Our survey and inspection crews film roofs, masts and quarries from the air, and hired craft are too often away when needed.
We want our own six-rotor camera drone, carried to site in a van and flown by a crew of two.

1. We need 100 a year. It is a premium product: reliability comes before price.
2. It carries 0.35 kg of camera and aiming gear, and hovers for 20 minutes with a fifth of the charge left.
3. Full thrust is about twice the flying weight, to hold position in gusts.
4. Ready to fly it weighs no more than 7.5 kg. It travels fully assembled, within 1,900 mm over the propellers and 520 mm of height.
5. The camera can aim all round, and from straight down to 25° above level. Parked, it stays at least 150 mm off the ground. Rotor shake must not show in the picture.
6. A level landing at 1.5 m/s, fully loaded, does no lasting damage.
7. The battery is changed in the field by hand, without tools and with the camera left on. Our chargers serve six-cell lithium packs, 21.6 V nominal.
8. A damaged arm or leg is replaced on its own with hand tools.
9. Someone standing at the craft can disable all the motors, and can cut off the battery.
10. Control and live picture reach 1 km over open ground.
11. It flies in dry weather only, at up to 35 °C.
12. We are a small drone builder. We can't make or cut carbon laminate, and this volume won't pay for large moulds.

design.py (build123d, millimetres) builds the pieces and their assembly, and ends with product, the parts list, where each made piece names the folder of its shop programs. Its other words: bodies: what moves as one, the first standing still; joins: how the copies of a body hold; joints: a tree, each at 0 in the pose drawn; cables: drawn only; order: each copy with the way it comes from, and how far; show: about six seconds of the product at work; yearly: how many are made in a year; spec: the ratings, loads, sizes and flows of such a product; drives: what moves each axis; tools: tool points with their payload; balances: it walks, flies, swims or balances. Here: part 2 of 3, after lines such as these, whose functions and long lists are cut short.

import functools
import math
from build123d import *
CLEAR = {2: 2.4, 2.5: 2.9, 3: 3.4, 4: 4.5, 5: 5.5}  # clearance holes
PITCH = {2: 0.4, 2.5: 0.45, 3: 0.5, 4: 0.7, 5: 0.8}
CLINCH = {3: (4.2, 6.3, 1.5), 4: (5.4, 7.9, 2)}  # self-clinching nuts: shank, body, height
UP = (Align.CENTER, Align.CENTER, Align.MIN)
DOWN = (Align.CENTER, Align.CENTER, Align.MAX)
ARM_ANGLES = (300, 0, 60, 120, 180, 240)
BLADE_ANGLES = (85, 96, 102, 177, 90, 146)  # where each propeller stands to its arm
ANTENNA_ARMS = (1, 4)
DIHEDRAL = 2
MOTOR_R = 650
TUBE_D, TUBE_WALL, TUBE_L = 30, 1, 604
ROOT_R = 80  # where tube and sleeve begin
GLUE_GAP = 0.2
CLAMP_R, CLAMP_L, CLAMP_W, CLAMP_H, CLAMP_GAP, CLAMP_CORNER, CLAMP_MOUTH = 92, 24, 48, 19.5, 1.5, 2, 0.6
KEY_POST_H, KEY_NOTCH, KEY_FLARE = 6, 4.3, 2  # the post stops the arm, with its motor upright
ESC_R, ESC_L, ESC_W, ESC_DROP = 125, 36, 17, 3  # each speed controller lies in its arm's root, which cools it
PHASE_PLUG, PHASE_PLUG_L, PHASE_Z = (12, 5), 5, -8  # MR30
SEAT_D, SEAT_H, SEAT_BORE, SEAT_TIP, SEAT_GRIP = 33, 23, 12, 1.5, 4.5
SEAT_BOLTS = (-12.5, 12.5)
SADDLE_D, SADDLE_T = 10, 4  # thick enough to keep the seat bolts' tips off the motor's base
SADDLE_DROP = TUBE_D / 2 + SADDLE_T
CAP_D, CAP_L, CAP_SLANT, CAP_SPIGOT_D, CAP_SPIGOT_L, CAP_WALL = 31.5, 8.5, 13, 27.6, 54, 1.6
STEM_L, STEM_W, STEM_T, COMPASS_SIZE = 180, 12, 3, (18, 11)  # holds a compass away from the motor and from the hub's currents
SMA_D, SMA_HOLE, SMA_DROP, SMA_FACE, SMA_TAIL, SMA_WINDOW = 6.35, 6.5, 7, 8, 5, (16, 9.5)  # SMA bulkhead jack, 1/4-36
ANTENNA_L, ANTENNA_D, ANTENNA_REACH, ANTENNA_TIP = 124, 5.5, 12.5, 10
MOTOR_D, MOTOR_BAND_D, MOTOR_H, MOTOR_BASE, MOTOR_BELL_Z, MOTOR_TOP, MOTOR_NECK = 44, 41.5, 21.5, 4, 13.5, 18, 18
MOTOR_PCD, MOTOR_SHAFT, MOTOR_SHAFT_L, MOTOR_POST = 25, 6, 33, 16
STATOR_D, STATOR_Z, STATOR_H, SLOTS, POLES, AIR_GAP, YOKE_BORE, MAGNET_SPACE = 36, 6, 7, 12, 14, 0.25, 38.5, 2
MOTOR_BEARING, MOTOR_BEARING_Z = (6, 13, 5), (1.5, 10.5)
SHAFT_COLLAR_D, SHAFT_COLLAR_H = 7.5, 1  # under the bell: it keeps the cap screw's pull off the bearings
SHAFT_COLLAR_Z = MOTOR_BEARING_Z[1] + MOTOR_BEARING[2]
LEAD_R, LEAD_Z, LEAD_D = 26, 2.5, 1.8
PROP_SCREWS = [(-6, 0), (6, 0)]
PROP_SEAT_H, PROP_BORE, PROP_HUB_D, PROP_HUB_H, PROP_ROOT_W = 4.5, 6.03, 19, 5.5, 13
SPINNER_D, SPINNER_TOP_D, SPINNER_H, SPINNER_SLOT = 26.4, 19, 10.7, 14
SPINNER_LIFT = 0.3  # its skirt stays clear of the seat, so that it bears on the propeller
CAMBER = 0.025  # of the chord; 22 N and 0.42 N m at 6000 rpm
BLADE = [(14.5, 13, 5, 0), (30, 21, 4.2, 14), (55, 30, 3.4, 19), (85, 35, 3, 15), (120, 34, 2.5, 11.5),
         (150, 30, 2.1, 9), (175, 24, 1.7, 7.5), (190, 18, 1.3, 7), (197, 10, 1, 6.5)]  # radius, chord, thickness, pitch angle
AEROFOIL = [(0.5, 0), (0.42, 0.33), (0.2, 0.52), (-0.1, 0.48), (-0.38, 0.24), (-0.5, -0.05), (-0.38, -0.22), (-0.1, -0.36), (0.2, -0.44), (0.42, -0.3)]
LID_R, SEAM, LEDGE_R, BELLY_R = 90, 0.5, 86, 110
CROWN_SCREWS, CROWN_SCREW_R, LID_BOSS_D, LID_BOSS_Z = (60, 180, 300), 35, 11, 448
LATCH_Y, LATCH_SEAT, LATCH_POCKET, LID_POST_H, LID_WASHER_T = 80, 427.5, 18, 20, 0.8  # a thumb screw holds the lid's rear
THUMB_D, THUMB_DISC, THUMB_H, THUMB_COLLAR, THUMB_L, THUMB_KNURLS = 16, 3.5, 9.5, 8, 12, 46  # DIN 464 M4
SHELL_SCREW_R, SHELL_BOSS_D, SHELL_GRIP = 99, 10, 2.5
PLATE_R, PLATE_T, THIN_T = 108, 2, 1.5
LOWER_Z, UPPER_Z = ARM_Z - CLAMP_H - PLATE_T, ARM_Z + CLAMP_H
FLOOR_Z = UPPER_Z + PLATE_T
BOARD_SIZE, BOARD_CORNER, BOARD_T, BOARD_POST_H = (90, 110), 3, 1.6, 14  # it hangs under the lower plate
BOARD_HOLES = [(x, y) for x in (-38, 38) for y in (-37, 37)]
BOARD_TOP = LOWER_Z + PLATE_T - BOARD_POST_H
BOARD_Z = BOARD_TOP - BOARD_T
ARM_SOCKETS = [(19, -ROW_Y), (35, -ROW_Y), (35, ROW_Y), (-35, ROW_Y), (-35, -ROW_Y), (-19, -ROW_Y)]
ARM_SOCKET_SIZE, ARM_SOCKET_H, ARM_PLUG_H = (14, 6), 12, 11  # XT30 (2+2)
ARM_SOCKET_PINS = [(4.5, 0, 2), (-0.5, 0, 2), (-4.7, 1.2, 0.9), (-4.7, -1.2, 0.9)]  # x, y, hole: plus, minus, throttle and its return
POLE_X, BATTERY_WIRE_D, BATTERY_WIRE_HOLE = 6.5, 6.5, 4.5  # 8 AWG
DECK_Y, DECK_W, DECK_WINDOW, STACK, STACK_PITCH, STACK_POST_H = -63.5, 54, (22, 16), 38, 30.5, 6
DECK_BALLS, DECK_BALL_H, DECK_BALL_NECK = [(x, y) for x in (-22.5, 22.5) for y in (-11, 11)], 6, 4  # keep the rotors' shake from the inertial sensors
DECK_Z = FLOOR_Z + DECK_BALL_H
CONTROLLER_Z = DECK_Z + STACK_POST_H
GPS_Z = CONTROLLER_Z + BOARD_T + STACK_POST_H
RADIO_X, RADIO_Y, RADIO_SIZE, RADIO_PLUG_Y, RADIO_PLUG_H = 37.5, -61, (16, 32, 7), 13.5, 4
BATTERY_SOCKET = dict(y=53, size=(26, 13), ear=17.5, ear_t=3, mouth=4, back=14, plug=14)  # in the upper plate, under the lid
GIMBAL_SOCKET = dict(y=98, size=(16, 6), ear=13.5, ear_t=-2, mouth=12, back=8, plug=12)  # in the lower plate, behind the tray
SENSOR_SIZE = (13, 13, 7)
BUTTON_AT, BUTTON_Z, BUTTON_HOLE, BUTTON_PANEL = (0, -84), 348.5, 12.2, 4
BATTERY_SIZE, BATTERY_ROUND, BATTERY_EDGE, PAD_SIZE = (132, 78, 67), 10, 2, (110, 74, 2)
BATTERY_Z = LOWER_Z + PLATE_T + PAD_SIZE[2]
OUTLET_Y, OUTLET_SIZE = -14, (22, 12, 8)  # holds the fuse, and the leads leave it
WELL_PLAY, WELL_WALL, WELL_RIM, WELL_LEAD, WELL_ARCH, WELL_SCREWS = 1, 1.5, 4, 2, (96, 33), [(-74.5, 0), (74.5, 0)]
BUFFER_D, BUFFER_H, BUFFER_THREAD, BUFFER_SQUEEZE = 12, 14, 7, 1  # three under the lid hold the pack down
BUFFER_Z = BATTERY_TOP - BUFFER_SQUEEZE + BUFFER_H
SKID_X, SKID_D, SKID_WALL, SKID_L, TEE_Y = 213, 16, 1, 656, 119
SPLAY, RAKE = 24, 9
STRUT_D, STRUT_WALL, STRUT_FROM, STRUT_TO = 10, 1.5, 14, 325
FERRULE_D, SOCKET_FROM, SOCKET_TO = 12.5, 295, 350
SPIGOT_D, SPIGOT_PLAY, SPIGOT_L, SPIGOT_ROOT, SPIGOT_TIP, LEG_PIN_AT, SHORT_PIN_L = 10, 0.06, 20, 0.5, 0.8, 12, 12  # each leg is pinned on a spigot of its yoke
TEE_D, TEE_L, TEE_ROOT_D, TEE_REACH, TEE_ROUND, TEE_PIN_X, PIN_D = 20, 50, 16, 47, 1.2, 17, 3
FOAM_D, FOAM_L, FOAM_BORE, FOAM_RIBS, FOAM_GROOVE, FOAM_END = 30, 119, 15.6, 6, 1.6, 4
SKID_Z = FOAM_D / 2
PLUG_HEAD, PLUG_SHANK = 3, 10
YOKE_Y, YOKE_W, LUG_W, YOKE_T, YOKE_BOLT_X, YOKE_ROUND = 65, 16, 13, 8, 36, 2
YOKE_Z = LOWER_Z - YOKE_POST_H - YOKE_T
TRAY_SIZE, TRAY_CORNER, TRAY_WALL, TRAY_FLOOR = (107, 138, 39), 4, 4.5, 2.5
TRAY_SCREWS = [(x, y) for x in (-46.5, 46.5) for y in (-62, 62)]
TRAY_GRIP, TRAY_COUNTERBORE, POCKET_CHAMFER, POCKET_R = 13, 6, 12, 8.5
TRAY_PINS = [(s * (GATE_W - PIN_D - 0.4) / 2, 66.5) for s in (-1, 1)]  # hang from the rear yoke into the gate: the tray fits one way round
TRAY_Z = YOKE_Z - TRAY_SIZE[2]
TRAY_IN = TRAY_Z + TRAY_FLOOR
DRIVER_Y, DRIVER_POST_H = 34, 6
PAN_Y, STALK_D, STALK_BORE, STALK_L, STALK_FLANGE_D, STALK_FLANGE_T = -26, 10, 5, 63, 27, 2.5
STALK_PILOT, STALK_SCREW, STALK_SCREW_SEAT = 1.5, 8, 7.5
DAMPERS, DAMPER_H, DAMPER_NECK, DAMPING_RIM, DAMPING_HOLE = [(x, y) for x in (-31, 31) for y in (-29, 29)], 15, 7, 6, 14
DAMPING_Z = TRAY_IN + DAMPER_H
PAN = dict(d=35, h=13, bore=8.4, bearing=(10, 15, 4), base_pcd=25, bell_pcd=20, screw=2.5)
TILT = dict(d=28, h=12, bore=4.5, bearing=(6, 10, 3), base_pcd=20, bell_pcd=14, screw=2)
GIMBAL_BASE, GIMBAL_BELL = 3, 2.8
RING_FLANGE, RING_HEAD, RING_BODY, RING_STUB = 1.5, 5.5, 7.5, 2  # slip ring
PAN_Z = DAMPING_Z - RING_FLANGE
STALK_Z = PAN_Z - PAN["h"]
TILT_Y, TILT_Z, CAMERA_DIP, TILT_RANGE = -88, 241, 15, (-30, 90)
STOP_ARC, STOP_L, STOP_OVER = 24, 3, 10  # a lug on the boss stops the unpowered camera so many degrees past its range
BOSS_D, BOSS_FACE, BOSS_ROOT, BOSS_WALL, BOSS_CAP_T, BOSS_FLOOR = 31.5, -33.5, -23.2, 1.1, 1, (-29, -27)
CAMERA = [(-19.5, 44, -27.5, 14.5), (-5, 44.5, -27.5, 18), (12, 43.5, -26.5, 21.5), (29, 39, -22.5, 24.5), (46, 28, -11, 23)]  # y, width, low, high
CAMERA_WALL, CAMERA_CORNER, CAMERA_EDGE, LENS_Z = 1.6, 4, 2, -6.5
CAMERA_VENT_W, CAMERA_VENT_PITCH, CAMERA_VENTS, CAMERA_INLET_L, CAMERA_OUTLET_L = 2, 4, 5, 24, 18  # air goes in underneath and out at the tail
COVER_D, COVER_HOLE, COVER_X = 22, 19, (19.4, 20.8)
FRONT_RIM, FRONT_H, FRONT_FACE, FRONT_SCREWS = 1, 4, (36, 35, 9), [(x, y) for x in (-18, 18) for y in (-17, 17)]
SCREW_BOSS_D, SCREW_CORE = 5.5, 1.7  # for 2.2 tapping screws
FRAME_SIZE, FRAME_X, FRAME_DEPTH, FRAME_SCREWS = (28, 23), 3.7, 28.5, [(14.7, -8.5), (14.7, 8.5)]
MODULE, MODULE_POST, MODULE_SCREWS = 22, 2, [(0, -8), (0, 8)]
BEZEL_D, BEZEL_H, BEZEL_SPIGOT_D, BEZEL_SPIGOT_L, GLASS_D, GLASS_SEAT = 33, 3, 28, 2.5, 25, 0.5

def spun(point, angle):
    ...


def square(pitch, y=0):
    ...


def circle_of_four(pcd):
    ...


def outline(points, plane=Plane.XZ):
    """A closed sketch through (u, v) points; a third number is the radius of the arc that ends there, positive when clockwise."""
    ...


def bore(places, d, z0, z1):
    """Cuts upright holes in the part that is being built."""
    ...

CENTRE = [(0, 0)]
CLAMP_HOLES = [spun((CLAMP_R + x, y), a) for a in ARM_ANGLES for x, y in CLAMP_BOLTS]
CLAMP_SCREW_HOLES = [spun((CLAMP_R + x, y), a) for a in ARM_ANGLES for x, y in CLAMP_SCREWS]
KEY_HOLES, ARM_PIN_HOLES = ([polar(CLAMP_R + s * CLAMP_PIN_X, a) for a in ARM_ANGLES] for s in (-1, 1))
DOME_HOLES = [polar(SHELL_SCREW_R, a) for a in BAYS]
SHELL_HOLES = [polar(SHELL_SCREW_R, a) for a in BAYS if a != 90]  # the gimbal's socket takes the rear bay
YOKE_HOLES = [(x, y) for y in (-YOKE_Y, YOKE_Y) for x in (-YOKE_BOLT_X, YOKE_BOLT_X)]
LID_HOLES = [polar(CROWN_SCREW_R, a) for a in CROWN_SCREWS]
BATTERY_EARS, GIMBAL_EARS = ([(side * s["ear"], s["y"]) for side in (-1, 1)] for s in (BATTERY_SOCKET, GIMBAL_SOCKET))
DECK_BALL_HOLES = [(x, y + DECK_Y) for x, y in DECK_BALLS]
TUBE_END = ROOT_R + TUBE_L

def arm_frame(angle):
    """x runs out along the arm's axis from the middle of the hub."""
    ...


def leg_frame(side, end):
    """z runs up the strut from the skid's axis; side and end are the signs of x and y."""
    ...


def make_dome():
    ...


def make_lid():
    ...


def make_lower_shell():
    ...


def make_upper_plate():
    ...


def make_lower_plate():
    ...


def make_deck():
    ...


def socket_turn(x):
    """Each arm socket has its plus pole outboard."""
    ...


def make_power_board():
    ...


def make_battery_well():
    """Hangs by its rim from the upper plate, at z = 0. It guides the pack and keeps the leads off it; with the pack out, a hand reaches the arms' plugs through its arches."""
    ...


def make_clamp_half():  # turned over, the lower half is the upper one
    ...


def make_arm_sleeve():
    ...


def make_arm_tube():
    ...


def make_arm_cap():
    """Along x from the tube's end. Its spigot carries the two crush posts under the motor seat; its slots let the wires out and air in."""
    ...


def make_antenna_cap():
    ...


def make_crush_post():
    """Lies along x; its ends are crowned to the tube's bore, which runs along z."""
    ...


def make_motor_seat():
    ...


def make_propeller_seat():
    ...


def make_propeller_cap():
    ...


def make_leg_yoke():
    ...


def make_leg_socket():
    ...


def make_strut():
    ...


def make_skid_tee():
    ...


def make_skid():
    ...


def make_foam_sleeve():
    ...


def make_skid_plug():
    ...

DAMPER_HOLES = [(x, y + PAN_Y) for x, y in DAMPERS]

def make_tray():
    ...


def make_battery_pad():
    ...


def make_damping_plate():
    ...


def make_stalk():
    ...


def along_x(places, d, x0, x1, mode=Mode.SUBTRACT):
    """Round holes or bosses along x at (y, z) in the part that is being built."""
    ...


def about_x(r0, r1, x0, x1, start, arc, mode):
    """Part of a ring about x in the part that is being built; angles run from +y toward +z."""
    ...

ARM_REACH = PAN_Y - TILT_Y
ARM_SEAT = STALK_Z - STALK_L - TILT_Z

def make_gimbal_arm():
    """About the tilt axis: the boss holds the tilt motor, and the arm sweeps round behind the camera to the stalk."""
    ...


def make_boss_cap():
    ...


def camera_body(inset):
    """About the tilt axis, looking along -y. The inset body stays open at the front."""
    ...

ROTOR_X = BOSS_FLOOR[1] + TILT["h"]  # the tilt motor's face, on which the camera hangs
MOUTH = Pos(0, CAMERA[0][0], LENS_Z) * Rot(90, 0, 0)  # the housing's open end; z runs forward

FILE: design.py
def make_camera_housing():
    track, (up, down) = BOSS_D / 2 + SEAM, TILT_RANGE
    tail, _, low, high = CAMERA[-1]
    with BuildPart() as inside:
        along_x(CENTRE, 2 * (track + CAMERA_WALL), BOSS_ROOT, ROTOR_X + 2, Mode.ADD)
        along_x(CENTRE, COVER_D + 6, COVER_X[0], -BOSS_ROOT, Mode.ADD)
        with Locations(*[MOUTH * Pos(x, y) for x, y in FRONT_SCREWS]):
            Cylinder(SCREW_BOSS_D / 2, 9, align=DOWN)
        add(camera_body(CAMERA_WALL / 2), mode=Mode.INTERSECT)
    with BuildPart() as housing:
        add(camera_body(0))
        add(camera_body(CAMERA_WALL), mode=Mode.SUBTRACT)
        add(inside.part)
        along_x(CENTRE, TILT["d"] + 1.2, BOSS_FACE, ROTOR_X)
        about_x(TILT["d"] / 2, track, BOSS_FACE, BOSS_ROOT + STOP_L + SEAM, -down - STOP_OVER - STOP_ARC / 2, down - up + 2 * STOP_OVER + STOP_ARC, Mode.SUBTRACT)  # the stop lug's track
        for plane, length in ((Plane.XY.offset(CAMERA[0][2]), CAMERA_INLET_L), (Plane.XZ.offset(-tail).shift_origin((0, tail, (low + high) / 2)), CAMERA_OUTLET_L)):
            with BuildSketch(plane):
                with GridLocations(0, CAMERA_VENT_PITCH, 1, CAMERA_VENTS):
                    SlotOverall(length, CAMERA_VENT_W)
            extrude(amount=2 * CAMERA_WALL, both=True, mode=Mode.SUBTRACT)
        along_x(CENTRE, TILT["bore"] + 1.5, ROTOR_X, ROTOR_X + 2)
        along_x(circle_of_four(TILT["bell_pcd"]), CLEAR[2], ROTOR_X, ROTOR_X + 2)
        along_x(CENTRE, COVER_HOLE, *COVER_X)
        along_x(CENTRE, COVER_D + 0.6, COVER_X[1], -BOSS_FACE)
        along_x([(0, -COVER_D / 2)], 3, COVER_X[1], -BOSS_FACE)  # to prise the cover off
        with Locations(*[MOUTH * Pos(x, y) for x, y in FRONT_SCREWS]):
            Cylinder(SCREW_CORE / 2, 7, align=DOWN, mode=Mode.SUBTRACT)
    return housing.part


def make_camera_cover():  # closes the way to the tilt motor's screws
    with BuildPart() as cover:
        along_x(CENTRE, COVER_D, COVER_X[1], -BOSS_FACE, Mode.ADD)
        add(camera_body(0), mode=Mode.INTERSECT)
        along_x(CENTRE, COVER_HOLE - 0.5, *COVER_X, Mode.ADD)
    return cover.part


def make_camera_front():
    """z runs forward from the housing's mouth. Two pillars behind it carry the camera's works."""
    _, width, low, high = CAMERA[0]
    with BuildPart() as front:
        with BuildSketch():
            RectangleRounded(width, high - low, CAMERA_CORNER)
        extrude(amount=FRONT_RIM)
        with BuildSketch(Plane.XY.offset(FRONT_RIM)):
            RectangleRounded(width, high - low, CAMERA_CORNER)
        with BuildSketch(Plane.XY.offset(FRONT_H)):
            RectangleRounded(*FRONT_FACE)
        loft()
        with BuildSketch():  # spigot
            RectangleRounded(width - 2 * CAMERA_WALL - 0.6, high - low - 2 * CAMERA_WALL - 0.6, CAMERA_CORNER)
            with Locations(*FRONT_SCREWS):
                Rectangle(SCREW_BOSS_D + 1, SCREW_BOSS_D + 1, mode=Mode.SUBTRACT)
        extrude(amount=-1.2)
        bore(CENTRE, BEZEL_SPIGOT_D + 0.4, -1.2, FRONT_H)
        with Locations(*FRAME_SCREWS):
            Cylinder(SCREW_BOSS_D / 2, FRAME_DEPTH, align=DOWN)
        bore(FRAME_SCREWS, SCREW_CORE, -FRAME_DEPTH, 7 - FRAME_DEPTH)
        bore(FRONT_SCREWS, CLEAR[2], 0, FRONT_H)
        bore(FRONT_SCREWS, 4.6, FRONT_RIM + 0.2, FRONT_H)
    return front.part


def frame_flat():
    with BuildSketch() as flat:
        with Locations((FRAME_X, 0)):
            RectangleRounded(*FRAME_SIZE, 2)
        with Locations(*FRAME_SCREWS, *MODULE_SCREWS):
            Circle(CLEAR[2] / 2, mode=Mode.SUBTRACT)
    return flat.sketch


def make_camera_frame():  # carries the sensor, video and gyro boards and spreads their heat
    with BuildPart() as frame:
        extrude(frame_flat(), THIN_T)
    return frame.part


GLASS_BORE, APERTURE = GLASS_D + GLUE_GAP, GLASS_D - 2


def make_lens_ring():
    r, spigot = BEZEL_D / 2, BEZEL_SPIGOT_D / 2
    with BuildPart() as ring:
        revolve(outline([(APERTURE / 2, -BEZEL_SPIGOT_L), (spigot - 0.3, -BEZEL_SPIGOT_L), (spigot, 0.3 - BEZEL_SPIGOT_L), (spigot, 0), (r, 0), (r, BEZEL_H - 1.5), (r - 1.5, BEZEL_H, -1.5),
                         (GLASS_BORE / 2 + 0.5, BEZEL_H), (GLASS_BORE / 2, BEZEL_H - 0.5), (GLASS_BORE / 2, GLASS_SEAT), (APERTURE / 2, GLASS_SEAT)]), Axis.Z)
    return ring.part


# ---- Bought: fasteners

def hex_key(af, top, depth):
    with BuildSketch(Plane.XY.offset(top)) as key:
        RegularPolygon(af / 2, 6, major_radius=False)
    return extrude(key.sketch, -depth, mode=Mode.PRIVATE)


def shank(d, length):
    return [(0, -length), (0.38 * d, -length), (d / 2, 0.12 * d - length)]


def make_cap_screw(d, length):  # ISO 4762
    head = {2: 3.8, 2.5: 4.5, 3: 5.5, 4: 7}[d] / 2
    with BuildPart() as screw:
        revolve(outline([*shank(d, length), (d / 2, 0), (head, 0), (head, 0.9 * d), (head - 0.1 * d, d), (0, d)]), Axis.Z)
        add(hex_key(0.8 * d, d, 0.55 * d), mode=Mode.SUBTRACT)
    return screw.part


def make_button_screw(d, length):  # ISO 7380
    with BuildPart() as screw:
        revolve(outline([*shank(d, length), (d / 2, 0), (0.95 * d, 0), (0.95 * d, 0.08 * d), (0.39 * d, 0.55 * d, -1.1 * d), (0, 0.55 * d)]), Axis.Z)
        add(hex_key(0.62 * d, 0.55 * d, 0.33 * d), mode=Mode.SUBTRACT)
    return screw.part


def make_countersunk_screw(d, length):  # ISO 10642
    with BuildPart() as screw:
        revolve(outline([*shank(d, length), (d / 2, -0.62 * d), (1.12 * d, 0), (0, 0)]), Axis.Z)
        add(hex_key(0.62 * d, 0, 0.4 * d), mode=Mode.SUBTRACT)
    return screw.part


def make_tapping_screw(d, length):
    with BuildPart() as screw:
        revolve(outline([(0, -length), (0.2, -length), (d / 2, 0.8 * d - length), (d / 2, 0), (0.95 * d, 0), (0.95 * d, 0.45 * d), (0.63 * d, 0.83 * d), (0, 0.83 * d)]), Axis.Z)
        for angle in (0, 90):
            with Locations(Pos(0, 0, 0.83 * d) * Rot(0, 0, angle)):
                Box(d, 0.22 * d, 0.45 * d, align=DOWN, mode=Mode.SUBTRACT)
    return screw.part


def make_thumb_screw():  # DIN 464
    with BuildPart() as screw:
        with Locations((0, 0, THUMB_H)):
            Cylinder(THUMB_D / 2, THUMB_DISC, align=DOWN)
        chamfer(screw.edges().filter_by(GeomType.CIRCLE), 0.4)
        with Locations((0, 0, THUMB_H - THUMB_DISC / 2)), PolarLocations(THUMB_D / 2, THUMB_KNURLS):
            Box(0.6, 0.6, THUMB_DISC, rotation=(0, 0, 45), mode=Mode.SUBTRACT)
        revolve(outline([*shank(4, THUMB_L), (2, 0), (THUMB_COLLAR / 2, 0), (THUMB_COLLAR / 2, THUMB_H - 1), (0, THUMB_H - 1)]), Axis.Z)
    return screw.part


def make_buffer():
    with BuildPart() as buffer:
        Cylinder(BUFFER_D / 2, BUFFER_H, align=DOWN)
        fillet(buffer.edges().sort_by(Axis.Z)[0], 2)
        bore(CENTRE, 5, -BUFFER_THREAD, 0)
    return buffer.part


def make_bush(inside, outside, z0, z1):
    """Washers, spacers, inserts and clinch posts."""
    with BuildPart() as bush:
        revolve(outline([(inside / 2, z0), (outside / 2, z0), (outside / 2, z1), (inside / 2, z1)]), Axis.Z)
    return bush.part


def make_clinch_nut(d):
    neck, body, height = CLINCH[d]
    with BuildPart() as nut:
        revolve(outline([(d / 2, -0.9), (neck / 2, -0.9), (neck / 2, 0), (body / 2, 0), (body / 2, height), (d / 2, height)]), Axis.Z)
    return nut.part


POST_AF = {3: 5.5, 4: 7}


def post_thread(length, stud):
    return length - 1.5 if stud else length / 2


def make_hex_post(d, length, stud=0):
    af, depth, undercut = POST_AF[d], post_thread(length, stud), 1.5 * PITCH[d]
    with BuildPart() as post:
        Cylinder(0.59 * af, length, align=UP)
        chamfer(post.edges().filter_by(GeomType.CIRCLE), 0.08 * af)
        with BuildSketch():
            RegularPolygon(af / 2, 6, major_radius=False, rotation=30)
        extrude(amount=length, mode=Mode.INTERSECT)
        bore(CENTRE, d, length - depth, length)
        if stud:
            Cylinder(d / 2 - 0.65 * PITCH[d], undercut, align=DOWN)
            with Locations((0, 0, -undercut)):
                Cylinder(d / 2, stud - undercut, align=DOWN)
            chamfer(post.edges().group_by(Axis.Z)[0], 0.6 * PITCH[d])
        else:
            bore(CENTRE, d, 0, depth)
    return post.part


def make_spring_pin(length):  # ISO 8752
    with BuildPart() as pin:
        Cylinder(PIN_D / 2, length)
        chamfer(pin.edges().filter_by(GeomType.CIRCLE), 0.3)
        Cylinder(PIN_D / 2 - 0.6, length, mode=Mode.SUBTRACT)
        with Locations((0, PIN_D / 2, 0)):
            Box(0.36, PIN_D, length, mode=Mode.SUBTRACT)
    return pin.part


def make_saddle_washer():
    with BuildPart() as washer:
        with Locations((0, 0, -SADDLE_DROP)):
            Cylinder(SADDLE_D / 2, SADDLE_T + 2, align=UP)
        fillet(washer.edges().sort_by(Axis.Z)[0], 1.1)
        Cylinder(TUBE_D / 2, TUBE_D, rotation=(0, 90, 0), mode=Mode.SUBTRACT)
        bore(CENTRE, 4.3, -SADDLE_DROP, 0)
    return washer.part


def make_damper(neck_d, height, floor):
    """A hollow ball between two necks: the lower sits in a floor so thick, the upper in a plate."""
    neck, top, lip, hollow = neck_d / 2, height + PLATE_T, neck_d / 6, 0.3 * neck_d
    with BuildPart() as damper:
        revolve(outline([(hollow, -floor - 1.2), (neck + lip / 3, -floor - 1.2), (neck + lip, -floor), (neck, -floor), (neck, 0), (neck + 1.5, 0), (neck + 1.5, height, -0.9 * height),
                         (neck, height), (neck, top), (neck + lip, top), (neck + lip / 3, top + 1.2), (hollow, top + 1.2), (hollow, height - 1), (hollow, 1, 0.6 * height)]), Axis.Z)
    return damper.part


# ---- Bought: motors and propellers

def make_bearing_inner(d, outside, width):
    return make_bush(d, d + 0.3 * (outside - d), 0, width)


def make_bearing_outer(d, outside, width):
    shield, ring = (d + 0.3 * (outside - d)) / 2 + 0.05, outside / 2 - 0.15 * (outside - d)
    with BuildPart() as outer:
        revolve(outline([(shield, 0.3), (ring, 0.3), (ring, 0), (outside / 2, 0), (outside / 2, width), (ring, width), (ring, width - 0.3), (shield, width - 0.3)]), Axis.Z)
    return outer.part


def make_motor_base():
    r, seat = MOTOR_D / 2, MOTOR_BEARING[1] / 2
    lower, upper = MOTOR_BEARING_Z[0] + MOTOR_BEARING[2], MOTOR_BEARING_Z[1]
    top = upper + MOTOR_BEARING[2] - 0.5
    with BuildPart() as base:
        revolve(outline([(seat, 0), (r - 1.5, 0), (r, 1.5), (r, MOTOR_BASE - 0.5), (r - 0.5, MOTOR_BASE), (MOTOR_POST / 2, MOTOR_BASE), (MOTOR_POST / 2, top), (seat, top),
                         (seat, upper), (seat - 0.8, upper), (seat - 0.8, lower), (seat, lower)]), Axis.Z)
        bore(circle_of_four(MOTOR_PCD), 3, 0, MOTOR_BASE)
        with Locations((r, 0, LEAD_Z)):
            Box(6, 7, 3, mode=Mode.SUBTRACT)
    return base.part


def make_motor_lead_sleeve():
    with BuildPart() as sleeve:
        with BuildSketch(Plane.YZ.offset(MOTOR_D / 2 - 3)):
            with Locations((0, LEAD_Z)):
                RectangleRounded(7, 3, 1)
        extrude(amount=LEAD_R - MOTOR_D / 2 + 3)
    return sleeve.part


def make_motor_core():
    r = STATOR_D / 2
    with BuildPart() as core:
        with BuildSketch(Plane.XY.offset(STATOR_Z)):
            Circle(r)
            Circle(r - 1, mode=Mode.SUBTRACT)
            with PolarLocations(r, SLOTS, 180 / SLOTS):
                Rectangle(4, 1.8, mode=Mode.SUBTRACT)
            with PolarLocations(r - 4.8, SLOTS):
                Rectangle(8.4, 2.4)
            Circle(MOTOR_POST / 2 + 2)
            Circle(MOTOR_POST / 2, mode=Mode.SUBTRACT)
        extrude(amount=STATOR_H)
    return core.part


def make_motor_windings():
    middle, inner, outer = STATOR_Z + STATOR_H / 2, MOTOR_POST / 2 + 2.6, STATOR_D / 2 - 1.4
    with BuildPart() as coil:
        with BuildSketch(Plane.YZ.offset(inner)):
            with Locations((0, middle)):
                RectangleRounded(5.2, STATOR_H + 2.8, 1.4)
                Rectangle(2.4, STATOR_H, mode=Mode.SUBTRACT)
        extrude(amount=outer - inner)
    with BuildPart() as windings:
        with PolarLocations(0, SLOTS):
            add(coil.part)
        add(make_bush(2 * inner - 2, 2 * inner + 2, STATOR_Z - 1.2, STATOR_Z - 0.2))  # the links between the coils
    return windings.part


def make_motor_band():
    middle = (MOTOR_BASE + MOTOR_BELL_Z) / 2
    with BuildPart() as band:
        add(make_bush(YOKE_BORE, MOTOR_BAND_D, MOTOR_BASE + 0.4, MOTOR_BELL_Z))
        add(make_bush(MOTOR_BAND_D - 0.5, MOTOR_D, middle - 0.3, middle + 0.3), mode=Mode.SUBTRACT)
    return band.part


def make_motor_magnets():
    with BuildPart() as magnets:
        add(make_bush(STATOR_D + 2 * AIR_GAP, YOKE_BORE, STATOR_Z - 0.5, MOTOR_BELL_Z))
        with Locations((0, 0, STATOR_Z - 0.5)):
            with PolarLocations(YOKE_BORE / 2, POLES):
                Box(4, MAGNET_SPACE, STATOR_H + 0.5, align=UP, mode=Mode.SUBTRACT)
    return magnets.part


def make_motor_bell():
    r, neck, under = MOTOR_D / 2, MOTOR_NECK / 2, SHAFT_COLLAR_Z
    collar, seat = SHAFT_COLLAR_D / 2, under + SHAFT_COLLAR_H
    with BuildPart() as bell:
        revolve(outline([(MOTOR_SHAFT / 2, seat), (collar, seat), (collar, under + 0.5), (YOKE_BORE / 2 - 1, under + 0.5), (YOKE_BORE / 2 - 1, MOTOR_BELL_Z), (r - 1, MOTOR_BELL_Z), (r, MOTOR_BELL_Z + 1.5),
                         (r, MOTOR_TOP - 0.6), (r - 0.6, MOTOR_TOP), (neck + 1, MOTOR_TOP), (neck, MOTOR_TOP + 1, 1), (neck, MOTOR_H), (MOTOR_SHAFT / 2, MOTOR_H)]), Axis.Z)
        with BuildSketch(Plane.XY.offset(under)):
            with PolarLocations(neck + 3.8, 6):
                SlotOverall(8.5, 3.6, rotation=90)  # cooling air
        extrude(amount=MOTOR_H, mode=Mode.SUBTRACT)
        bore(PROP_SCREWS, 3, under + 0.5, MOTOR_H)
    return bell.part


def make_motor_shaft():
    r, clip = MOTOR_SHAFT / 2, MOTOR_BEARING_Z[0]
    collar, under, seat = SHAFT_COLLAR_D / 2, SHAFT_COLLAR_Z, SHAFT_COLLAR_Z + SHAFT_COLLAR_H
    with BuildPart() as shaft:
        revolve(outline([(0, 0.2), (r, 0.2), (r, clip - 0.7), (2.5, clip - 0.7), (2.5, clip), (r, clip), (r, under), (collar, under), (collar, seat), (r, seat),
                         (r, MOTOR_SHAFT_L - 0.3), (r - 0.3, MOTOR_SHAFT_L), (0, MOTOR_SHAFT_L)]), Axis.Z)
        bore(CENTRE, 4, MOTOR_SHAFT_L - 9, MOTOR_SHAFT_L)
    return shaft.part


def make_motor_circlip():
    with BuildPart() as clip:
        with BuildSketch(Plane.XY.offset(MOTOR_BEARING_Z[0] - 0.7)):
            Circle(4.5)
            Circle(2.5, mode=Mode.SUBTRACT)
            with Locations((4, 0)):
                Rectangle(5, 2.5, mode=Mode.SUBTRACT)
        extrude(amount=0.7)
    return clip.part


def make_propeller(hand):
    """hand is 1 for anticlockwise seen from above, -1 for clockwise."""
    with BuildPart() as blade:
        for radius, chord, thickness, angle in BLADE:
            with BuildSketch(Plane.YZ.offset(radius)):
                with BuildLine():
                    arch = CAMBER * chord if angle else 0
                    points = [spun((u * chord, v * thickness + arch * (1 - 4 * u ** 2)), angle) for u, v in AEROFOIL]
                    Spline(*[(hand * u, v + PROP_HUB_H / 2) for u, v in points], periodic=True)
                make_face()
        loft()
    with BuildPart() as propeller:
        Cylinder(PROP_HUB_D / 2, PROP_HUB_H, align=UP)
        with BuildSketch(Plane.YZ):
            with Locations((0, PROP_HUB_H / 2)):
                RectangleRounded(PROP_ROOT_W + 0.4, PROP_HUB_H, 2.2)
        extrude(amount=BLADE[0][0], both=True)
        with PolarLocations(0, 2):
            add(blade.part)
        bore(CENTRE, MOTOR_SHAFT + 0.05, 0, PROP_HUB_H)
        bore(PROP_SCREWS, 3.2, 0, PROP_HUB_H)
    return propeller.part


def gimbal_bearing_heights(motor):
    return 0.8, motor["h"] - GIMBAL_BELL - 0.4 - motor["bearing"][2]


def make_gimbal_base(motor):
    seat, width = motor["bearing"][1] / 2, motor["bearing"][2]
    low, high = gimbal_bearing_heights(motor)
    with BuildPart() as base:
        revolve(outline([(seat, 0), (motor["d"] / 2, 0), (motor["d"] / 2, GIMBAL_BASE), (seat + 1, GIMBAL_BASE), (seat + 1, high + width), (seat, high + width),
                         (seat, high), (seat - 0.5, high), (seat - 0.5, low + width), (seat, low + width)]), Axis.Z)
        bore(circle_of_four(motor["base_pcd"]), motor["screw"], 0, GIMBAL_BASE)
    return base.part


def make_gimbal_encoder(motor):
    return make_bush(motor["bearing"][1] + 2, motor["d"] - 6, GIMBAL_BASE + 0.2, GIMBAL_BASE + 1)


def make_gimbal_stator(motor):
    r = motor["d"] / 2 - 2.8
    with BuildPart() as stator:
        with BuildSketch(Plane.XY.offset(GIMBAL_BASE + 1.2)):
            Circle(r)
            Circle(motor["bearing"][1] / 2 + 1, mode=Mode.SUBTRACT)
            with PolarLocations(r, SLOTS):
                Rectangle(7, 1, mode=Mode.SUBTRACT)
        extrude(amount=motor["h"] - GIMBAL_BASE - GIMBAL_BELL - 1.8)
    return stator.part


def make_gimbal_bell(motor):
    r, h, shaft = motor["d"] / 2, motor["h"], motor["bearing"][0] / 2
    under = h - GIMBAL_BELL
    with BuildPart() as bell:
        revolve(outline([(motor["bore"] / 2, 0.4), (shaft, 0.4), (shaft, under - 0.4), (shaft + 0.5, under - 0.4), (shaft + 0.5, under), (r - 2.5, under), (r - 2.5, GIMBAL_BASE + 0.4),
                         (r, GIMBAL_BASE + 0.4), (r, h - 0.5), (r - 0.5, h), (motor["bore"] / 2, h)]), Axis.Z)
        bore(circle_of_four(motor["bell_pcd"]), motor["screw"], under, h)
    return bell.part


def make_slip_ring_body():
    with BuildPart() as body:
        Cylinder(PAN["base_pcd"] / 2 + 3, RING_FLANGE, align=UP)
        Cylinder(4, RING_FLANGE + RING_HEAD, align=UP)
        Cylinder(3.95, RING_BODY, align=DOWN)
        bore(CENTRE, 4.1, -RING_BODY, -2)
        bore(circle_of_four(PAN["base_pcd"]), CLEAR[2.5], 0, RING_FLANGE)
    return body.part


def make_slip_ring_rotor():
    with BuildPart() as rotor:
        revolve(outline([(0, -2.2), (2, -2.2), (2, -RING_BODY - 0.2), (PAN["bore"] / 2 - 0.1, -RING_BODY - 0.2), (PAN["bore"] / 2 - 0.1, -RING_BODY - RING_STUB), (0, -RING_BODY - RING_STUB)]), Axis.Z)
    return rotor.part


# ---- Bought: electrics

def make_battery():
    w, l, h = BATTERY_SIZE
    with BuildPart() as battery:
        Box(w, l, h, align=UP)
        fillet(battery.edges().filter_by(Axis.Y), BATTERY_ROUND)
        fillet([e for f in battery.faces().filter_by(Axis.Y) for e in f.edges()], BATTERY_EDGE)
        with Locations((0, OUTLET_Y, h)):
            Box(*OUTLET_SIZE, align=UP)
    return battery.part


def keyed(size, shrink=0, plane=Plane.XY):
    """A connector's outline: square at plus, bevelled at minus."""
    w, h, bevel = size[0] / 2 - shrink, size[1] / 2 - shrink, size[1] / 5
    return outline([(w, -h), (w, h), (bevel - w, h), (-w, h - bevel), (-w, bevel - h), (bevel - w, -h)], plane)


def make_panel_socket(kind):
    """Its ears bear on the plate at z = 0, and its mouth looks down."""
    with BuildPart() as socket:
        extrude(Pos(0, 0, -kind["mouth"]) * keyed(kind["size"]), kind["mouth"] + kind["back"])
        with BuildSketch():
            SlotCenterToCenter(2 * kind["ear"], 6)
        extrude(amount=kind["ear_t"])
        extrude(Pos(0, 0, -kind["mouth"]) * keyed(kind["size"], 1.2), 9, mode=Mode.SUBTRACT)
        bore([(-kind["ear"], 0), (kind["ear"], 0)], 3 if kind["ear_t"] > 0 else 3.2, -kind["mouth"], kind["back"])  # ears behind the plate are tapped
    return socket.part


def make_panel_plug(kind):
    with BuildPart() as plug:
        extrude(keyed(kind["size"]), -kind["plug"])
        extrude(keyed(kind["size"], 1.18), 8.5)
        with Locations(*[(s * kind["size"][0] / 2, 0, z - kind["plug"]) for s in (-1, 1) for z in (3, 6, 9)]):
            Box(1, kind["size"][1], 1.5, mode=Mode.SUBTRACT)  # finger grip
    return plug.part


def make_current_sensor():
    with BuildPart() as sensor:
        Box(*SENSOR_SIZE, align=UP)
        fillet(sensor.edges().filter_by(Axis.Z), 3)
        bore(CENTRE, 6.8, 0, SENSOR_SIZE[2])
    return sensor.part


def make_speed_controller():
    """About the arm's axis; its heat sink is curved to the tube's bore."""
    with BuildPart() as controller:
        with BuildSketch(Plane.YZ):
            Circle((TUBE_D - GLUE_GAP) / 2 - TUBE_WALL)
            with Locations((0, -ESC_DROP)):
                Rectangle(ESC_W, TUBE_D, align=(Align.CENTER, Align.MAX), mode=Mode.INTERSECT)
        extrude(amount=ESC_L / 2, both=True)
        extrude(Pos(ESC_L / 2, 0, PHASE_Z) * keyed(PHASE_PLUG, 0.8, Plane.YZ), 5, dir=(-1, 0, 0), mode=Mode.SUBTRACT)
    return controller.part


def make_motor_plug():
    with BuildPart() as plug:
        extrude(keyed(PHASE_PLUG, 0, Plane.YZ), PHASE_PLUG_L, dir=(1, 0, 0))
        extrude(keyed(PHASE_PLUG, 0.78, Plane.YZ), 4.5, dir=(-1, 0, 0))
    return plug.part


def make_arm_socket():
    with BuildPart() as socket:
        extrude(keyed(ARM_SOCKET_SIZE), ARM_SOCKET_H)
        extrude(Pos(0, 0, ARM_SOCKET_H) * keyed(ARM_SOCKET_SIZE, 0.8), -6.5, mode=Mode.SUBTRACT)
        for x, y, hole in ARM_SOCKET_PINS:
            with Locations((x, y)):
                Cylinder(hole / 2 - 0.1, BOARD_T + 1, align=DOWN)
    return socket.part


def make_arm_plug():
    with BuildPart() as plug:
        extrude(keyed(ARM_SOCKET_SIZE), ARM_PLUG_H)
        extrude(keyed(ARM_SOCKET_SIZE, 0.78), -6)
    return plug.part


def make_module(size, parts, holes=(), hole=3.2):
    """A bought circuit board; parts are (x, y, width, length, height), and hang under it where the height is negative."""
    with BuildPart() as module:
        with BuildSketch():
            RectangleRounded(*size, 2)
        extrude(amount=BOARD_T)
        for x, y, w, l, h in parts:
            with Locations((x, y, BOARD_T if h > 0 else 0)):
                Box(w, l, abs(h), align=UP if h > 0 else DOWN)
        if holes:
            bore(holes, hole, 0, BOARD_T)
    return module.part


def make_flight_controller():
    return make_module((STACK, STACK), [(0, 0, 12, 12, 1.5), (-8, 8, 3, 3, 1), (16.5, 0, 5, 18, 3.5), (-16.5, 0, 5, 18, 3.5), (0, -16.5, 14, 5, 3.5), (0, 16.5, 14, 5, 3.5), (0, 0, 16, 5, -4)], square(STACK_PITCH))


def make_positioning_board():
    return make_module((STACK, STACK), [(0, 0, 24, 24, 4), (0, 0, 16, 12, -2.4), (-16.5, 0, 5, 10, 2.5)], square(STACK_PITCH))


def make_radio():
    w, l, h = RADIO_SIZE
    return make_module((w, l), [(0, 0, w, 22, h - BOARD_T), *[(0, s * RADIO_PLUG_Y, 9, 5, RADIO_PLUG_H) for s in (-1, 1)]])


def make_compass_board():
    return make_module(COMPASS_SIZE, [(3, 0, 4, 4, 1), (-6.5, 0, 5, 8, 4)])


def make_gimbal_driver():
    return make_module((STACK, STACK), [(0, 0, 8, 8, 1.4), (-7, -8, 5, 5, 1), (7, -8, 5, 5, 1), (0, -16.5, 18, 5, 4), (0, 16.5, 14, 5, 4)], square(STACK_PITCH))


def make_video_board():
    return make_module((17, 11), [(0, 0, 9, 7, 1.4), (-6.5, 0, 3, 8, 3)])


def make_gyro_board():
    return make_module((9, 9), [(0, 0, 4, 4, 1)])

def make_camera_module():
    """z runs forward from the frame: two posts, the sensor board, the lens holder and the lens."""
    with BuildPart() as module:
        with Locations((0, 0, MODULE_POST)):
            Box(MODULE - 2, MODULE, BOARD_T, align=UP)
            Box(15, 15, 8, align=UP)
            Cylinder(7, 20, align=UP)
        with Locations((0, 0, MODULE_POST + 20)):
            Cylinder(9, FRAME_DEPTH - MODULE_POST - 20, align=UP)
        with Locations(*MODULE_SCREWS):
            Cylinder(2, MODULE_POST + 4, align=UP)
        bore(MODULE_SCREWS, 2, 0, MODULE_POST + 3)
    return module.part


def make_front_glass():
    with BuildPart() as glass:
        revolve(outline([(0, 1.3), (APERTURE / 2, 0, 50), (GLASS_D / 2, 0), (GLASS_D / 2, 2), (0, 3.5, -52)]), Axis.Z)
    return glass.part


SMA_WALL = SMA_FACE - CAP_L / 2


def make_antenna_jack():
    with BuildPart() as jack:
        revolve(outline([(0, -SMA_WALL - SMA_TAIL), (1.6, -SMA_WALL - SMA_TAIL), (1.6, -SMA_WALL - 2), (4.3, -SMA_WALL - 2), (4.3, -SMA_WALL), (SMA_D / 2, -SMA_WALL), (SMA_D / 2, 6.5), (0, 6.5)]), Axis.Z)
    return jack.part


def make_antenna_nut():
    with BuildPart() as nut:
        with BuildSketch():
            RegularPolygon(4, 6, major_radius=False)
            Circle(SMA_D / 2, mode=Mode.SUBTRACT)
        extrude(amount=1.8)
    return nut.part


def make_antenna():
    """z runs out of the jack; the rod hangs plumb along +x."""
    with BuildPart() as antenna:
        revolve(outline([(SMA_D / 2, 2), (4.1, 2), (4.1, 8), (3.5, 8.6), (3.5, ANTENNA_REACH + 3), (2.8, ANTENNA_REACH + 3.7), (0, ANTENNA_REACH + 3.7), (0, 7), (SMA_D / 2, 7)]), Axis.Z)
        with BuildPart(mode=Mode.PRIVATE) as rod:
            revolve(outline([(0, 0), (3.2, 0), (3.2, 32), (ANTENNA_D / 2, 34), (ANTENNA_D / 2, ANTENNA_L - 1.5), (ANTENNA_D / 2 - 1.5, ANTENNA_L, -1.5), (0, ANTENNA_L)]), Axis.Z)
            add([make_bush(d - 0.8, 2 * d, z, z + SEAM) for d, z in ((6.4, 5), (ANTENNA_D, ANTENNA_L - ANTENNA_TIP))], mode=Mode.SUBTRACT)  # seams of the knuckle and the tip
        add(Pos(0, 0, ANTENNA_REACH) * Rot(0, 90 + DIHEDRAL, 0) * rod.part)
    return antenna.part


def make_button_body():
    with BuildPart() as body:
        revolve(outline([(0, -18), (5, -18), (5, -12), (6, -12), (6, 0), (7, 0), (7, 0.7), (6.2, 1.5), (4.6, 1.5), (4.6, -2.6), (0, -2.6)]), Axis.Z)
        with Locations((-2.5, 0, -18), (2.5, 0, -18)):
            Box(0.5, 2.2, 5, align=DOWN)
        along_x([(0, -21)], 1.2, -3, 3)
    return body.part


def make_button_nut():
    with BuildPart() as nut:
        with BuildSketch(Plane.XY.offset(-2)):
            RegularPolygon(7, 6, major_radius=False)
            Circle(6.04, mode=Mode.SUBTRACT)
        extrude(amount=-3)
    return nut.part


def make_button_plunger():
    with BuildPart() as plunger:
        with Locations((0, 0, -1)):
            Cylinder(4.5, 2.8, align=UP)
        fillet(plunger.edges().sort_by(Axis.Z)[-1], 0.25)
    return plunger.part


# ---- Places

ARMS = [arm_frame(a) for a in ARM_ANGLES]
ALONG = Rot(0, 90, 0)
FLIP = Rot(180, 0, 0)
CLAMPS = [Rot(0, 0, a) * Pos(CLAMP_R, 0, 0) for a in ARM_ANGLES]
TIPS = [arm * Pos(MOTOR_R, 0, SEAT_H) * Rot(0, DIHEDRAL, 0) for arm in ARMS]
ROTORS = [tip * Rot(0, 0, a) for tip, a in zip(TIPS, BLADE_ANGLES)]
PROP_Z = MOTOR_H + PROP_SEAT_H
JACKS = [ARMS[k] * Pos(TUBE_END + SMA_FACE, 0, -SMA_DROP) * ALONG for k in ANTENNA_ARMS]
CORNERS = [(side, end) for side in (-1, 1) for end in (-1, 1)]
LEGS = [leg_frame(*corner) for corner in CORNERS]
SKIDS = [Pos(side * SKID_X, 0, SKID_Z) * Rot(0, -side * SPLAY, 0) for side in (-1, 1)]
TEES = [skid * Rot(0, 0, angle) * Pos(0, TEE_Y, 0) for skid in SKIDS for angle in (180, 0)]
SKID_ENDS = [skid * Rot(0, 0, angle) * Pos(0, SKID_L / 2, 0) * Rot(-90, 0, 0) for skid in SKIDS for angle in (180, 0)]
BATTERY_AT, GIMBAL_AT = Pos(0, BATTERY_SOCKET["y"], UPPER_Z) * FLIP, Pos(0, GIMBAL_SOCKET["y"], LOWER_Z)
ARM_PLUGS = [Pos(x, y, BOARD_TOP) * Rot(0, 0, socket_turn(x)) for x, y in ARM_SOCKETS]
COMPASSES = [ARMS[k] * Pos(TUBE_END - CAP_SPIGOT_L - STEM_L + COMPASS_SIZE[0] / 2 + 2, 0, STEM_T - CAP_SPIGOT_D / 2) for k in ANTENNA_ARMS]
BUTTON = Pos(*BUTTON_AT, BUTTON_Z) * FLIP
PAN_AT = Pos(0, PAN_Y, PAN_Z) * FLIP
GIMBAL = Pos(0, TILT_Y, TILT_Z)
HEAD = GIMBAL * Rot(CAMERA_DIP, 0, 0)
TILT_BASE = GIMBAL * Pos(BOSS_FLOOR[1], 0, 0) * ALONG
TILT_BELL = HEAD * Pos(BOSS_FLOOR[1], 0, 0) * ALONG
BACKWARD = Rot(-90, 0, 0)
FRONT = HEAD * MOUTH
LENS = FRONT * Pos(0, 0, FRONT_H)
FRAME = FRONT * Pos(0, 0, -FRAME_DEPTH) * FLIP
VIDEO, GYRO = FRAME * Pos(-1.5, 0, THIN_T), FRAME * Pos(12.5, 0, THIN_T)


def on(places, z):
    return [Pos(x, y, z) for x, y in places]


if __name__ == "__main__":
    cap_screw, button_screw, bush = (functools.cache(f) for f in (make_cap_screw, make_button_screw, make_bush))
    clamp, sleeve, tube, arm_cap, antenna_cap, seat = make_clamp_half(), make_arm_sleeve(), make_arm_tube(), make_arm_cap(), make_antenna_cap(), make_motor_seat()
    prop_seat, prop_cap, clockwise, anticlockwise = make_propeller_seat(), make_propeller_cap(), make_propeller(-1), make_propeller(1)
    base, lead_sleeve, core, windings, band = make_motor_base(), make_motor_lead_sleeve(), make_motor_core(), make_motor_windings(), make_motor_band()
    magnets, bell, shaft, circlip = make_motor_magnets(), make_motor_bell(), make_motor_shaft(), make_motor_circlip()
    inner, outer = functools.cache(make_bearing_inner), functools.cache(make_bearing_outer)
    yoke, socket, strut, tee, skid, foam, plug = make_leg_yoke(), make_leg_socket(), make_strut(), make_skid_tee(), make_skid(), make_foam_sleeve(), make_skid_plug()
    nut3, nut4, saddle, skid_pin, short_pin = make_clinch_nut(3), make_clinch_nut(4), make_saddle_washer(), make_spring_pin(TEE_D), make_spring_pin(SHORT_PIN_L)
    controller, motor_plug, arm_socket, arm_plug, crush_post = make_speed_controller(), make_motor_plug(), make_arm_socket(), make_arm_plug(), make_crush_post()
    radio, compass, jack, jack_nut, antenna = make_radio(), make_compass_board(), make_antenna_jack(), make_antenna_nut(), make_antenna()
    damper, deck_ball, buffer, stack_post = make_damper(DAMPER_NECK, DAMPER_H, TRAY_FLOOR), make_damper(DECK_BALL_NECK, DECK_BALL_H, PLATE_T), make_buffer(), make_hex_post(3, STACK_POST_H, 6)
    yoke_bolt, tapping_screw = make_countersunk_screw(4, 25), make_tapping_screw(2.2, 6.5)
    assembly = Compound(children=[
        Pos(0, 0, 0) * make_dome(),  # Dome-1
        Pos(0, 0, 0) * make_lid(),  # Lid-1
        Pos(0, 0, 0) * make_lower_shell(),  # Lower shell-1
        Pos(0, 0, UPPER_Z) * make_upper_plate(),  # Upper plate-1
        Pos(0, 0, LOWER_Z) * make_lower_plate(),  # Lower plate-1
        *[p * bush(3, 4, -4, 0) for p in (q * FLIP for q in on(DOME_HOLES, FLOOR_Z))],  # Dome insert
        *[p * FLIP * cap_screw(3, 6) for p in on(DOME_HOLES, UPPER_Z)],  # Dome screw
        *[p * nut3 for p in on(SHELL_HOLES, LOWER_Z + PLATE_T)],  # Shell nut
        *[p * FLIP * button_screw(3, 6) for p in on(SHELL_HOLES, LOWER_Z - SHELL_GRIP)],  # Shell screw
        *[p * Pos(0, 0, z) * Rot(0, turn, 0) * clamp for z, turn in ((UPPER_Z, 180), (LOWER_Z + PLATE_T, 0)) for p in CLAMPS],  # Clamp half
        *[p * q * button_screw(3, 6) for z, q in ((FLOOR_Z, Pos()), (LOWER_Z, FLIP)) for p in on(CLAMP_SCREW_HOLES, z)],  # Clamp screw
        *[p * FLIP * bush(3, CLINCH[3][0], 0, KEY_POST_H) for p in on(KEY_HOLES, FLOOR_Z)],  # Key post
        *[p * FLIP * nut4 for p in on(ARM_PIN_HOLES, LOWER_Z)],  # Arm pin nut
        *[p * FLIP * button_screw(4, 10) for p in on(ARM_PIN_HOLES, LOWER_Z - CLINCH[4][2])],  # Arm pin screw
        *[p * nut3 for p in on(CLAMP_HOLES, FLOOR_Z)],  # Clamp nut
        *[p * FLIP * cap_screw(3, 45) for p in on(CLAMP_HOLES, LOWER_Z)],  # Clamp bolt
        *[p * Pos(ROOT_R, 0, 0) * ALONG * sleeve for p in ARMS],  # Arm sleeve
        *[p * Pos(ROOT_R, 0, 0) * ALONG * tube for p in ARMS],  # Arm tube
        *[p * Pos(TUBE_END, 0, 0) * arm_cap for k, p in enumerate(ARMS) if k not in ANTENNA_ARMS],  # Arm cap
        *[ARMS[k] * Pos(TUBE_END, 0, 0) * antenna_cap for k in ANTENNA_ARMS],  # Antenna cap
        *[p * Pos(MOTOR_R + x, 0, 0) * ALONG * crush_post for p in ARMS for x in SEAT_BOLTS],  # Crush post
        *[p * compass for p in COMPASSES],  # Compass board
        *[p * jack for p in JACKS],  # Antenna jack
        *[p * jack_nut for p in JACKS],  # Antenna nut
        *[p * antenna for p in JACKS],  # Antenna
        *[p * seat for p in TIPS],  # Motor seat
        *[p * Pos(MOTOR_R + x, 0, 0) * saddle for p in ARMS for x in SEAT_BOLTS],  # Saddle washer
        *[p * Pos(MOTOR_R + x, 0, -SADDLE_DROP) * FLIP * button_screw(4, 40) for p in ARMS for x in SEAT_BOLTS],  # Seat bolt
        *[p * q * FLIP * cap_screw(3, 8) for p in TIPS for q in on(circle_of_four(MOTOR_PCD), -SEAT_GRIP)],  # Motor screw
        *[p * base for p in TIPS],  # Motor base
        *[p * lead_sleeve for p in TIPS],  # Motor lead sleeve
        *[p * core for p in TIPS],  # Motor stator core
        *[p * windings for p in TIPS],  # Motor windings
        *[p * Pos(0, 0, z) * outer(*MOTOR_BEARING) for p in TIPS for z in MOTOR_BEARING_Z],  # Motor bearing outer ring
        *[p * Pos(0, 0, z) * inner(*MOTOR_BEARING) for p in ROTORS for z in MOTOR_BEARING_Z],  # Motor bearing inner ring
        *[p * shaft for p in ROTORS],  # Motor shaft
        *[p * circlip for p in ROTORS],  # Motor circlip
        *[p * bell for p in ROTORS],  # Motor bell
        *[p * band for p in ROTORS],  # Motor rotor ring
        *[p * magnets for p in ROTORS],  # Motor magnets
        *[p * Pos(0, 0, MOTOR_H) * prop_seat for p in ROTORS],  # Propeller seat
        *[p * Pos(0, 0, PROP_Z) * clockwise for p in ROTORS[0::2]],  # Clockwise propeller
        *[p * Pos(0, 0, PROP_Z) * anticlockwise for p in ROTORS[1::2]],  # Anticlockwise propeller
        *[p * q * button_screw(3, 14) for p in ROTORS for q in on(PROP_SCREWS, PROP_Z + PROP_HUB_H)],  # Propeller screw
        *[p * Pos(0, 0, PROP_Z + SPINNER_LIFT) * prop_cap for p in ROTORS],  # Propeller cap
        *[p * Pos(0, 0, PROP_Z + SPINNER_LIFT + SPINNER_H) * bush(4.3, 9, 0, 0.8) for p in ROTORS],  # Cap washer
        *[p * Pos(0, 0, PROP_Z + SPINNER_LIFT + SPINNER_H + 0.8) * button_screw(4, 12) for p in ROTORS],  # Cap screw
        *[p * Pos(ESC_R, 0, 0) * controller for p in ARMS],  # Speed controller
        *[p * Pos(ESC_R + ESC_L / 2, 0, PHASE_Z) * motor_plug for p in ARMS],  # Motor plug
        *[p * FLIP * bush(3, CLINCH[3][0], 0, BOARD_POST_H) for p in on(BOARD_HOLES, LOWER_Z + PLATE_T)],  # Board post
        Pos(0, 0, BOARD_Z) * make_power_board(),  # Power board-1
        *[p * FLIP * button_screw(3, 6) for p in on(BOARD_HOLES, BOARD_Z)],  # Board screw
        *[p * arm_socket for p in ARM_PLUGS],  # Arm socket
        *[p * Pos(0, 0, ARM_SOCKET_H) * arm_plug for p in ARM_PLUGS],  # Arm plug
        *[p * deck_ball for p in on(DECK_BALL_HOLES, FLOOR_Z)],  # Deck ball
        Pos(0, DECK_Y, DECK_Z) * make_deck(),  # Deck-1
        *[p * bush(3, CLINCH[3][0], 0, STACK_POST_H) for p in on(square(STACK_PITCH, DECK_Y), DECK_Z)],  # Controller post
        *[p * stack_post for p in on(square(STACK_PITCH, DECK_Y), CONTROLLER_Z + BOARD_T)],  # Stack post
        Pos(0, DECK_Y, CONTROLLER_Z) * make_flight_controller(),  # Flight controller-1
        Pos(0, DECK_Y, GPS_Z) * make_positioning_board(),  # Positioning board-1
        *[p * button_screw(3, 5) for p in on(square(STACK_PITCH, DECK_Y), GPS_Z + BOARD_T)],  # Stack screw
        Pos(RADIO_X, RADIO_Y, FLOOR_Z) * radio,  # Video transmitter-1
        Pos(-RADIO_X, RADIO_Y, FLOOR_Z) * radio,  # Control receiver-1
        Pos(0, 0, FLOOR_Z) * make_battery_well(),  # Battery well-1
        *[p * FLIP * nut3 for p in on(WELL_SCREWS, UPPER_Z)],  # Well nut
        *[p * button_screw(3, 8) for p in on(WELL_SCREWS, FLOOR_Z + WELL_RIM)],  # Well screw
        Pos(0, 0, LOWER_Z + PLATE_T) * make_battery_pad(),  # Battery pad-1
        Pos(0, 0, BATTERY_Z) * make_battery(),  # Battery-1
        Pos(0, LATCH_Y, FLOOR_Z) * make_hex_post(4, LID_POST_H),  # Lid post-1
        Pos(0, LATCH_Y, UPPER_Z) * FLIP * button_screw(4, 10),  # Lid post screw-1
        Pos(0, LATCH_Y, FLOOR_Z + LID_POST_H) * bush(4, 9, 0, LID_WASHER_T),  # Retaining washer-1
        Pos(0, LATCH_Y, LATCH_SEAT) * make_thumb_screw(),  # Thumb screw-1
        *[p * buffer for p in on(LID_HOLES, BUFFER_Z)],  # Lid buffer
        *[p * button_screw(5, 10) for p in on(LID_HOLES, LID_BOSS_Z)],  # Lid screw
        BATTERY_AT * make_panel_socket(BATTERY_SOCKET),  # Battery socket-1
        GIMBAL_AT * make_panel_socket(GIMBAL_SOCKET),  # Gimbal socket-1
        *[p * nut3 for p in on(GIMBAL_EARS, LOWER_Z + PLATE_T)],  # Socket nut
        *[p * button_screw(3, 6) for p in [*on(BATTERY_EARS, FLOOR_Z), *[q * FLIP for q in on(GIMBAL_EARS, LOWER_Z + GIMBAL_SOCKET["ear_t"])]]],  # Socket screw
        BATTERY_AT * Pos(0, 0, -BATTERY_SOCKET["mouth"]) * make_panel_plug(BATTERY_SOCKET),  # Battery plug-1
        GIMBAL_AT * Pos(0, 0, -GIMBAL_SOCKET["mouth"]) * make_panel_plug(GIMBAL_SOCKET),  # Gimbal plug-1
        BATTERY_AT * Pos(POLE_X, 0, BATTERY_SOCKET["back"]) * make_current_sensor(),  # Current sensor-1
        BUTTON * make_button_body(),  # Arming button body-1
        BUTTON * make_button_plunger(),  # Arming button plunger-1
        BUTTON * Pos(0, 0, 2 - BUTTON_PANEL) * make_button_nut(),  # Arming button nut-1
        *[Rot(0, 0, a) * Pos(0, -YOKE_Y, YOKE_Z) * yoke for a in (0, 180)],  # Leg yoke
        *[p * nut4 for p in on(YOKE_HOLES, LOWER_Z + PLATE_T)],  # Yoke nut
        *[p * FLIP * yoke_bolt for p in on(YOKE_HOLES, YOKE_Z)],  # Yoke bolt
        *[p * short_pin for p in on(TRAY_PINS, YOKE_Z + YOKE_T - SHORT_PIN_L / 2)],  # Tray pin
        *[p * Pos(0, 0, SOCKET_TO - LEG_PIN_AT) * ALONG * short_pin for p in LEGS],  # Leg pin
        *[p * Pos(0, 0, SOCKET_FROM) * socket for p in LEGS],  # Leg socket
        *[p * Pos(0, 0, STRUT_FROM) * strut for p in LEGS],  # Strut
        *[p * tee for p in TEES],  # Skid tee
        *[p * Pos(0, TEE_PIN_X, 0) * skid_pin for p in TEES],  # Skid pin
        *[p * skid for p in SKIDS],  # Skid
        *[p * Pos(0, 0, PLUG_HEAD - FOAM_L) * foam for p in SKID_ENDS],  # Foam sleeve
        *[p * plug for p in SKID_ENDS],  # Skid plug
        Pos(0, 0, TRAY_Z) * make_tray(),  # Tray-1
        *[p * FLIP * cap_screw(3, 20) for p in on(TRAY_SCREWS, YOKE_Z - TRAY_GRIP)],  # Tray screw
        *[p * bush(3, CLINCH[3][0], 0, DRIVER_POST_H) for p in on(square(STACK_PITCH, DRIVER_Y), TRAY_Z)],  # Driver post
        Pos(0, DRIVER_Y, TRAY_Z + DRIVER_POST_H) * make_gimbal_driver(),  # Gimbal driver-1
        *[p * button_screw(3, 6) for p in on(square(STACK_PITCH, DRIVER_Y), TRAY_Z + DRIVER_POST_H + BOARD_T)],  # Driver screw
        *[p * damper for p in on(DAMPER_HOLES, TRAY_IN)],  # Damping ball
        Pos(0, PAN_Y, DAMPING_Z) * make_damping_plate(),  # Damping plate-1
        Pos(0, PAN_Y, PAN_Z) * make_slip_ring_body(),  # Slip ring body-1
        Pos(0, PAN_Y, PAN_Z) * make_slip_ring_rotor(),  # Slip ring rotor-1
        PAN_AT * make_gimbal_base(PAN),  # Pan motor base-1
        PAN_AT * make_gimbal_encoder(PAN),  # Pan motor encoder-1
        PAN_AT * make_gimbal_stator(PAN),  # Pan motor stator-1
        PAN_AT * make_gimbal_bell(PAN),  # Pan motor bell-1
        *[PAN_AT * Pos(0, 0, z) * outer(*PAN["bearing"]) for z in gimbal_bearing_heights(PAN)],  # Pan bearing outer ring
        *[PAN_AT * Pos(0, 0, z) * inner(*PAN["bearing"]) for z in gimbal_bearing_heights(PAN)],  # Pan bearing inner ring
        *[PAN_AT * p * FLIP * button_screw(2.5, 6) for p in on(circle_of_four(PAN["base_pcd"]), -PLATE_T - RING_FLANGE)],  # Pan motor screw
        Pos(0, PAN_Y, STALK_Z) * make_stalk(),  # Stalk-1
        *[PAN_AT * p * button_screw(2.5, 5) for p in on(circle_of_four(PAN["bell_pcd"]), PAN["h"] + STALK_FLANGE_T)],  # Stalk screw
        GIMBAL * make_gimbal_arm(),  # Gimbal arm-1
        GIMBAL * Pos(0, ARM_REACH + STALK_SCREW_SEAT, ARM_SEAT + STALK_SCREW) * BACKWARD * button_screw(2.5, 5),  # Gimbal arm screw-1
        GIMBAL * Pos(BOSS_FACE, 0, 0) * ALONG * make_boss_cap(),  # Boss cap-1
        TILT_BASE * make_gimbal_base(TILT),  # Tilt motor base-1
        TILT_BASE * make_gimbal_encoder(TILT),  # Tilt motor encoder-1
        TILT_BASE * make_gimbal_stator(TILT),  # Tilt motor stator-1
        TILT_BELL * make_gimbal_bell(TILT),  # Tilt motor bell-1
        *[TILT_BASE * Pos(0, 0, z) * outer(*TILT["bearing"]) for z in gimbal_bearing_heights(TILT)],  # Tilt bearing outer ring
        *[TILT_BELL * Pos(0, 0, z) * inner(*TILT["bearing"]) for z in gimbal_bearing_heights(TILT)],  # Tilt bearing inner ring
        *[TILT_BASE * p * FLIP * cap_screw(2, 4) for p in on(circle_of_four(TILT["base_pcd"]), BOSS_FLOOR[0] - BOSS_FLOOR[1])],  # Tilt motor screw
        *[TILT_BELL * p * cap_screw(2, 4) for p in on(circle_of_four(TILT["bell_pcd"]), TILT["h"] + 2)],  # Housing screw
        HEAD * make_camera_housing(),  # Camera housing-1
        HEAD * make_camera_cover(),  # Camera cover-1
        FRONT * make_camera_front(),  # Camera front-1
        *[FRONT * p * tapping_screw for p in on(FRONT_SCREWS, FRONT_RIM + 0.2)],  # Front screw
        FRAME * make_camera_frame(),  # Camera frame-1
        *[FRAME * p * tapping_screw for p in on(FRAME_SCREWS, THIN_T)],  # Frame screw
        FRAME * FLIP * make_camera_module(),  # Camera module-1
        *[FRAME * p * cap_screw(2, 5) for p in on(MODULE_SCREWS, THIN_T)],  # Module screw
        VIDEO * make_video_board(),  # Video board-1
        GYRO * make_gyro_board(),  # Gyro board-1
        LENS * make_lens_ring(),  # Lens ring-1
        LENS * Pos(0, 0, GLASS_SEAT) * make_front_glass(),  # Front glass-1
    ])


# ---- The product

def copies(name, count, first=1):
    return [f"{name}-{first + k}" for k in range(count)]


def of_arm(name, k, each=1):
    return copies(name, each, k * each + 1)


def point(frame, x=0, y=0, z=0):
    return [round(v, 2) for v in (frame * Pos(x, y, z)).position]


def way(frame, x=0, y=0, z=0):
    return [round(v, 4) for v in ((frame * Pos(x, y, z)).position - frame.position).normalized()]


def made(folder, finish, material="aluminium 6061-T6", **more):
    return {"folder": folder, "material": material, "finish": finish, **more}


def bought(name, material, finish, grams, **more):
    return {"bought": name, "material": material, "finish": finish, "grams": grams, **more}
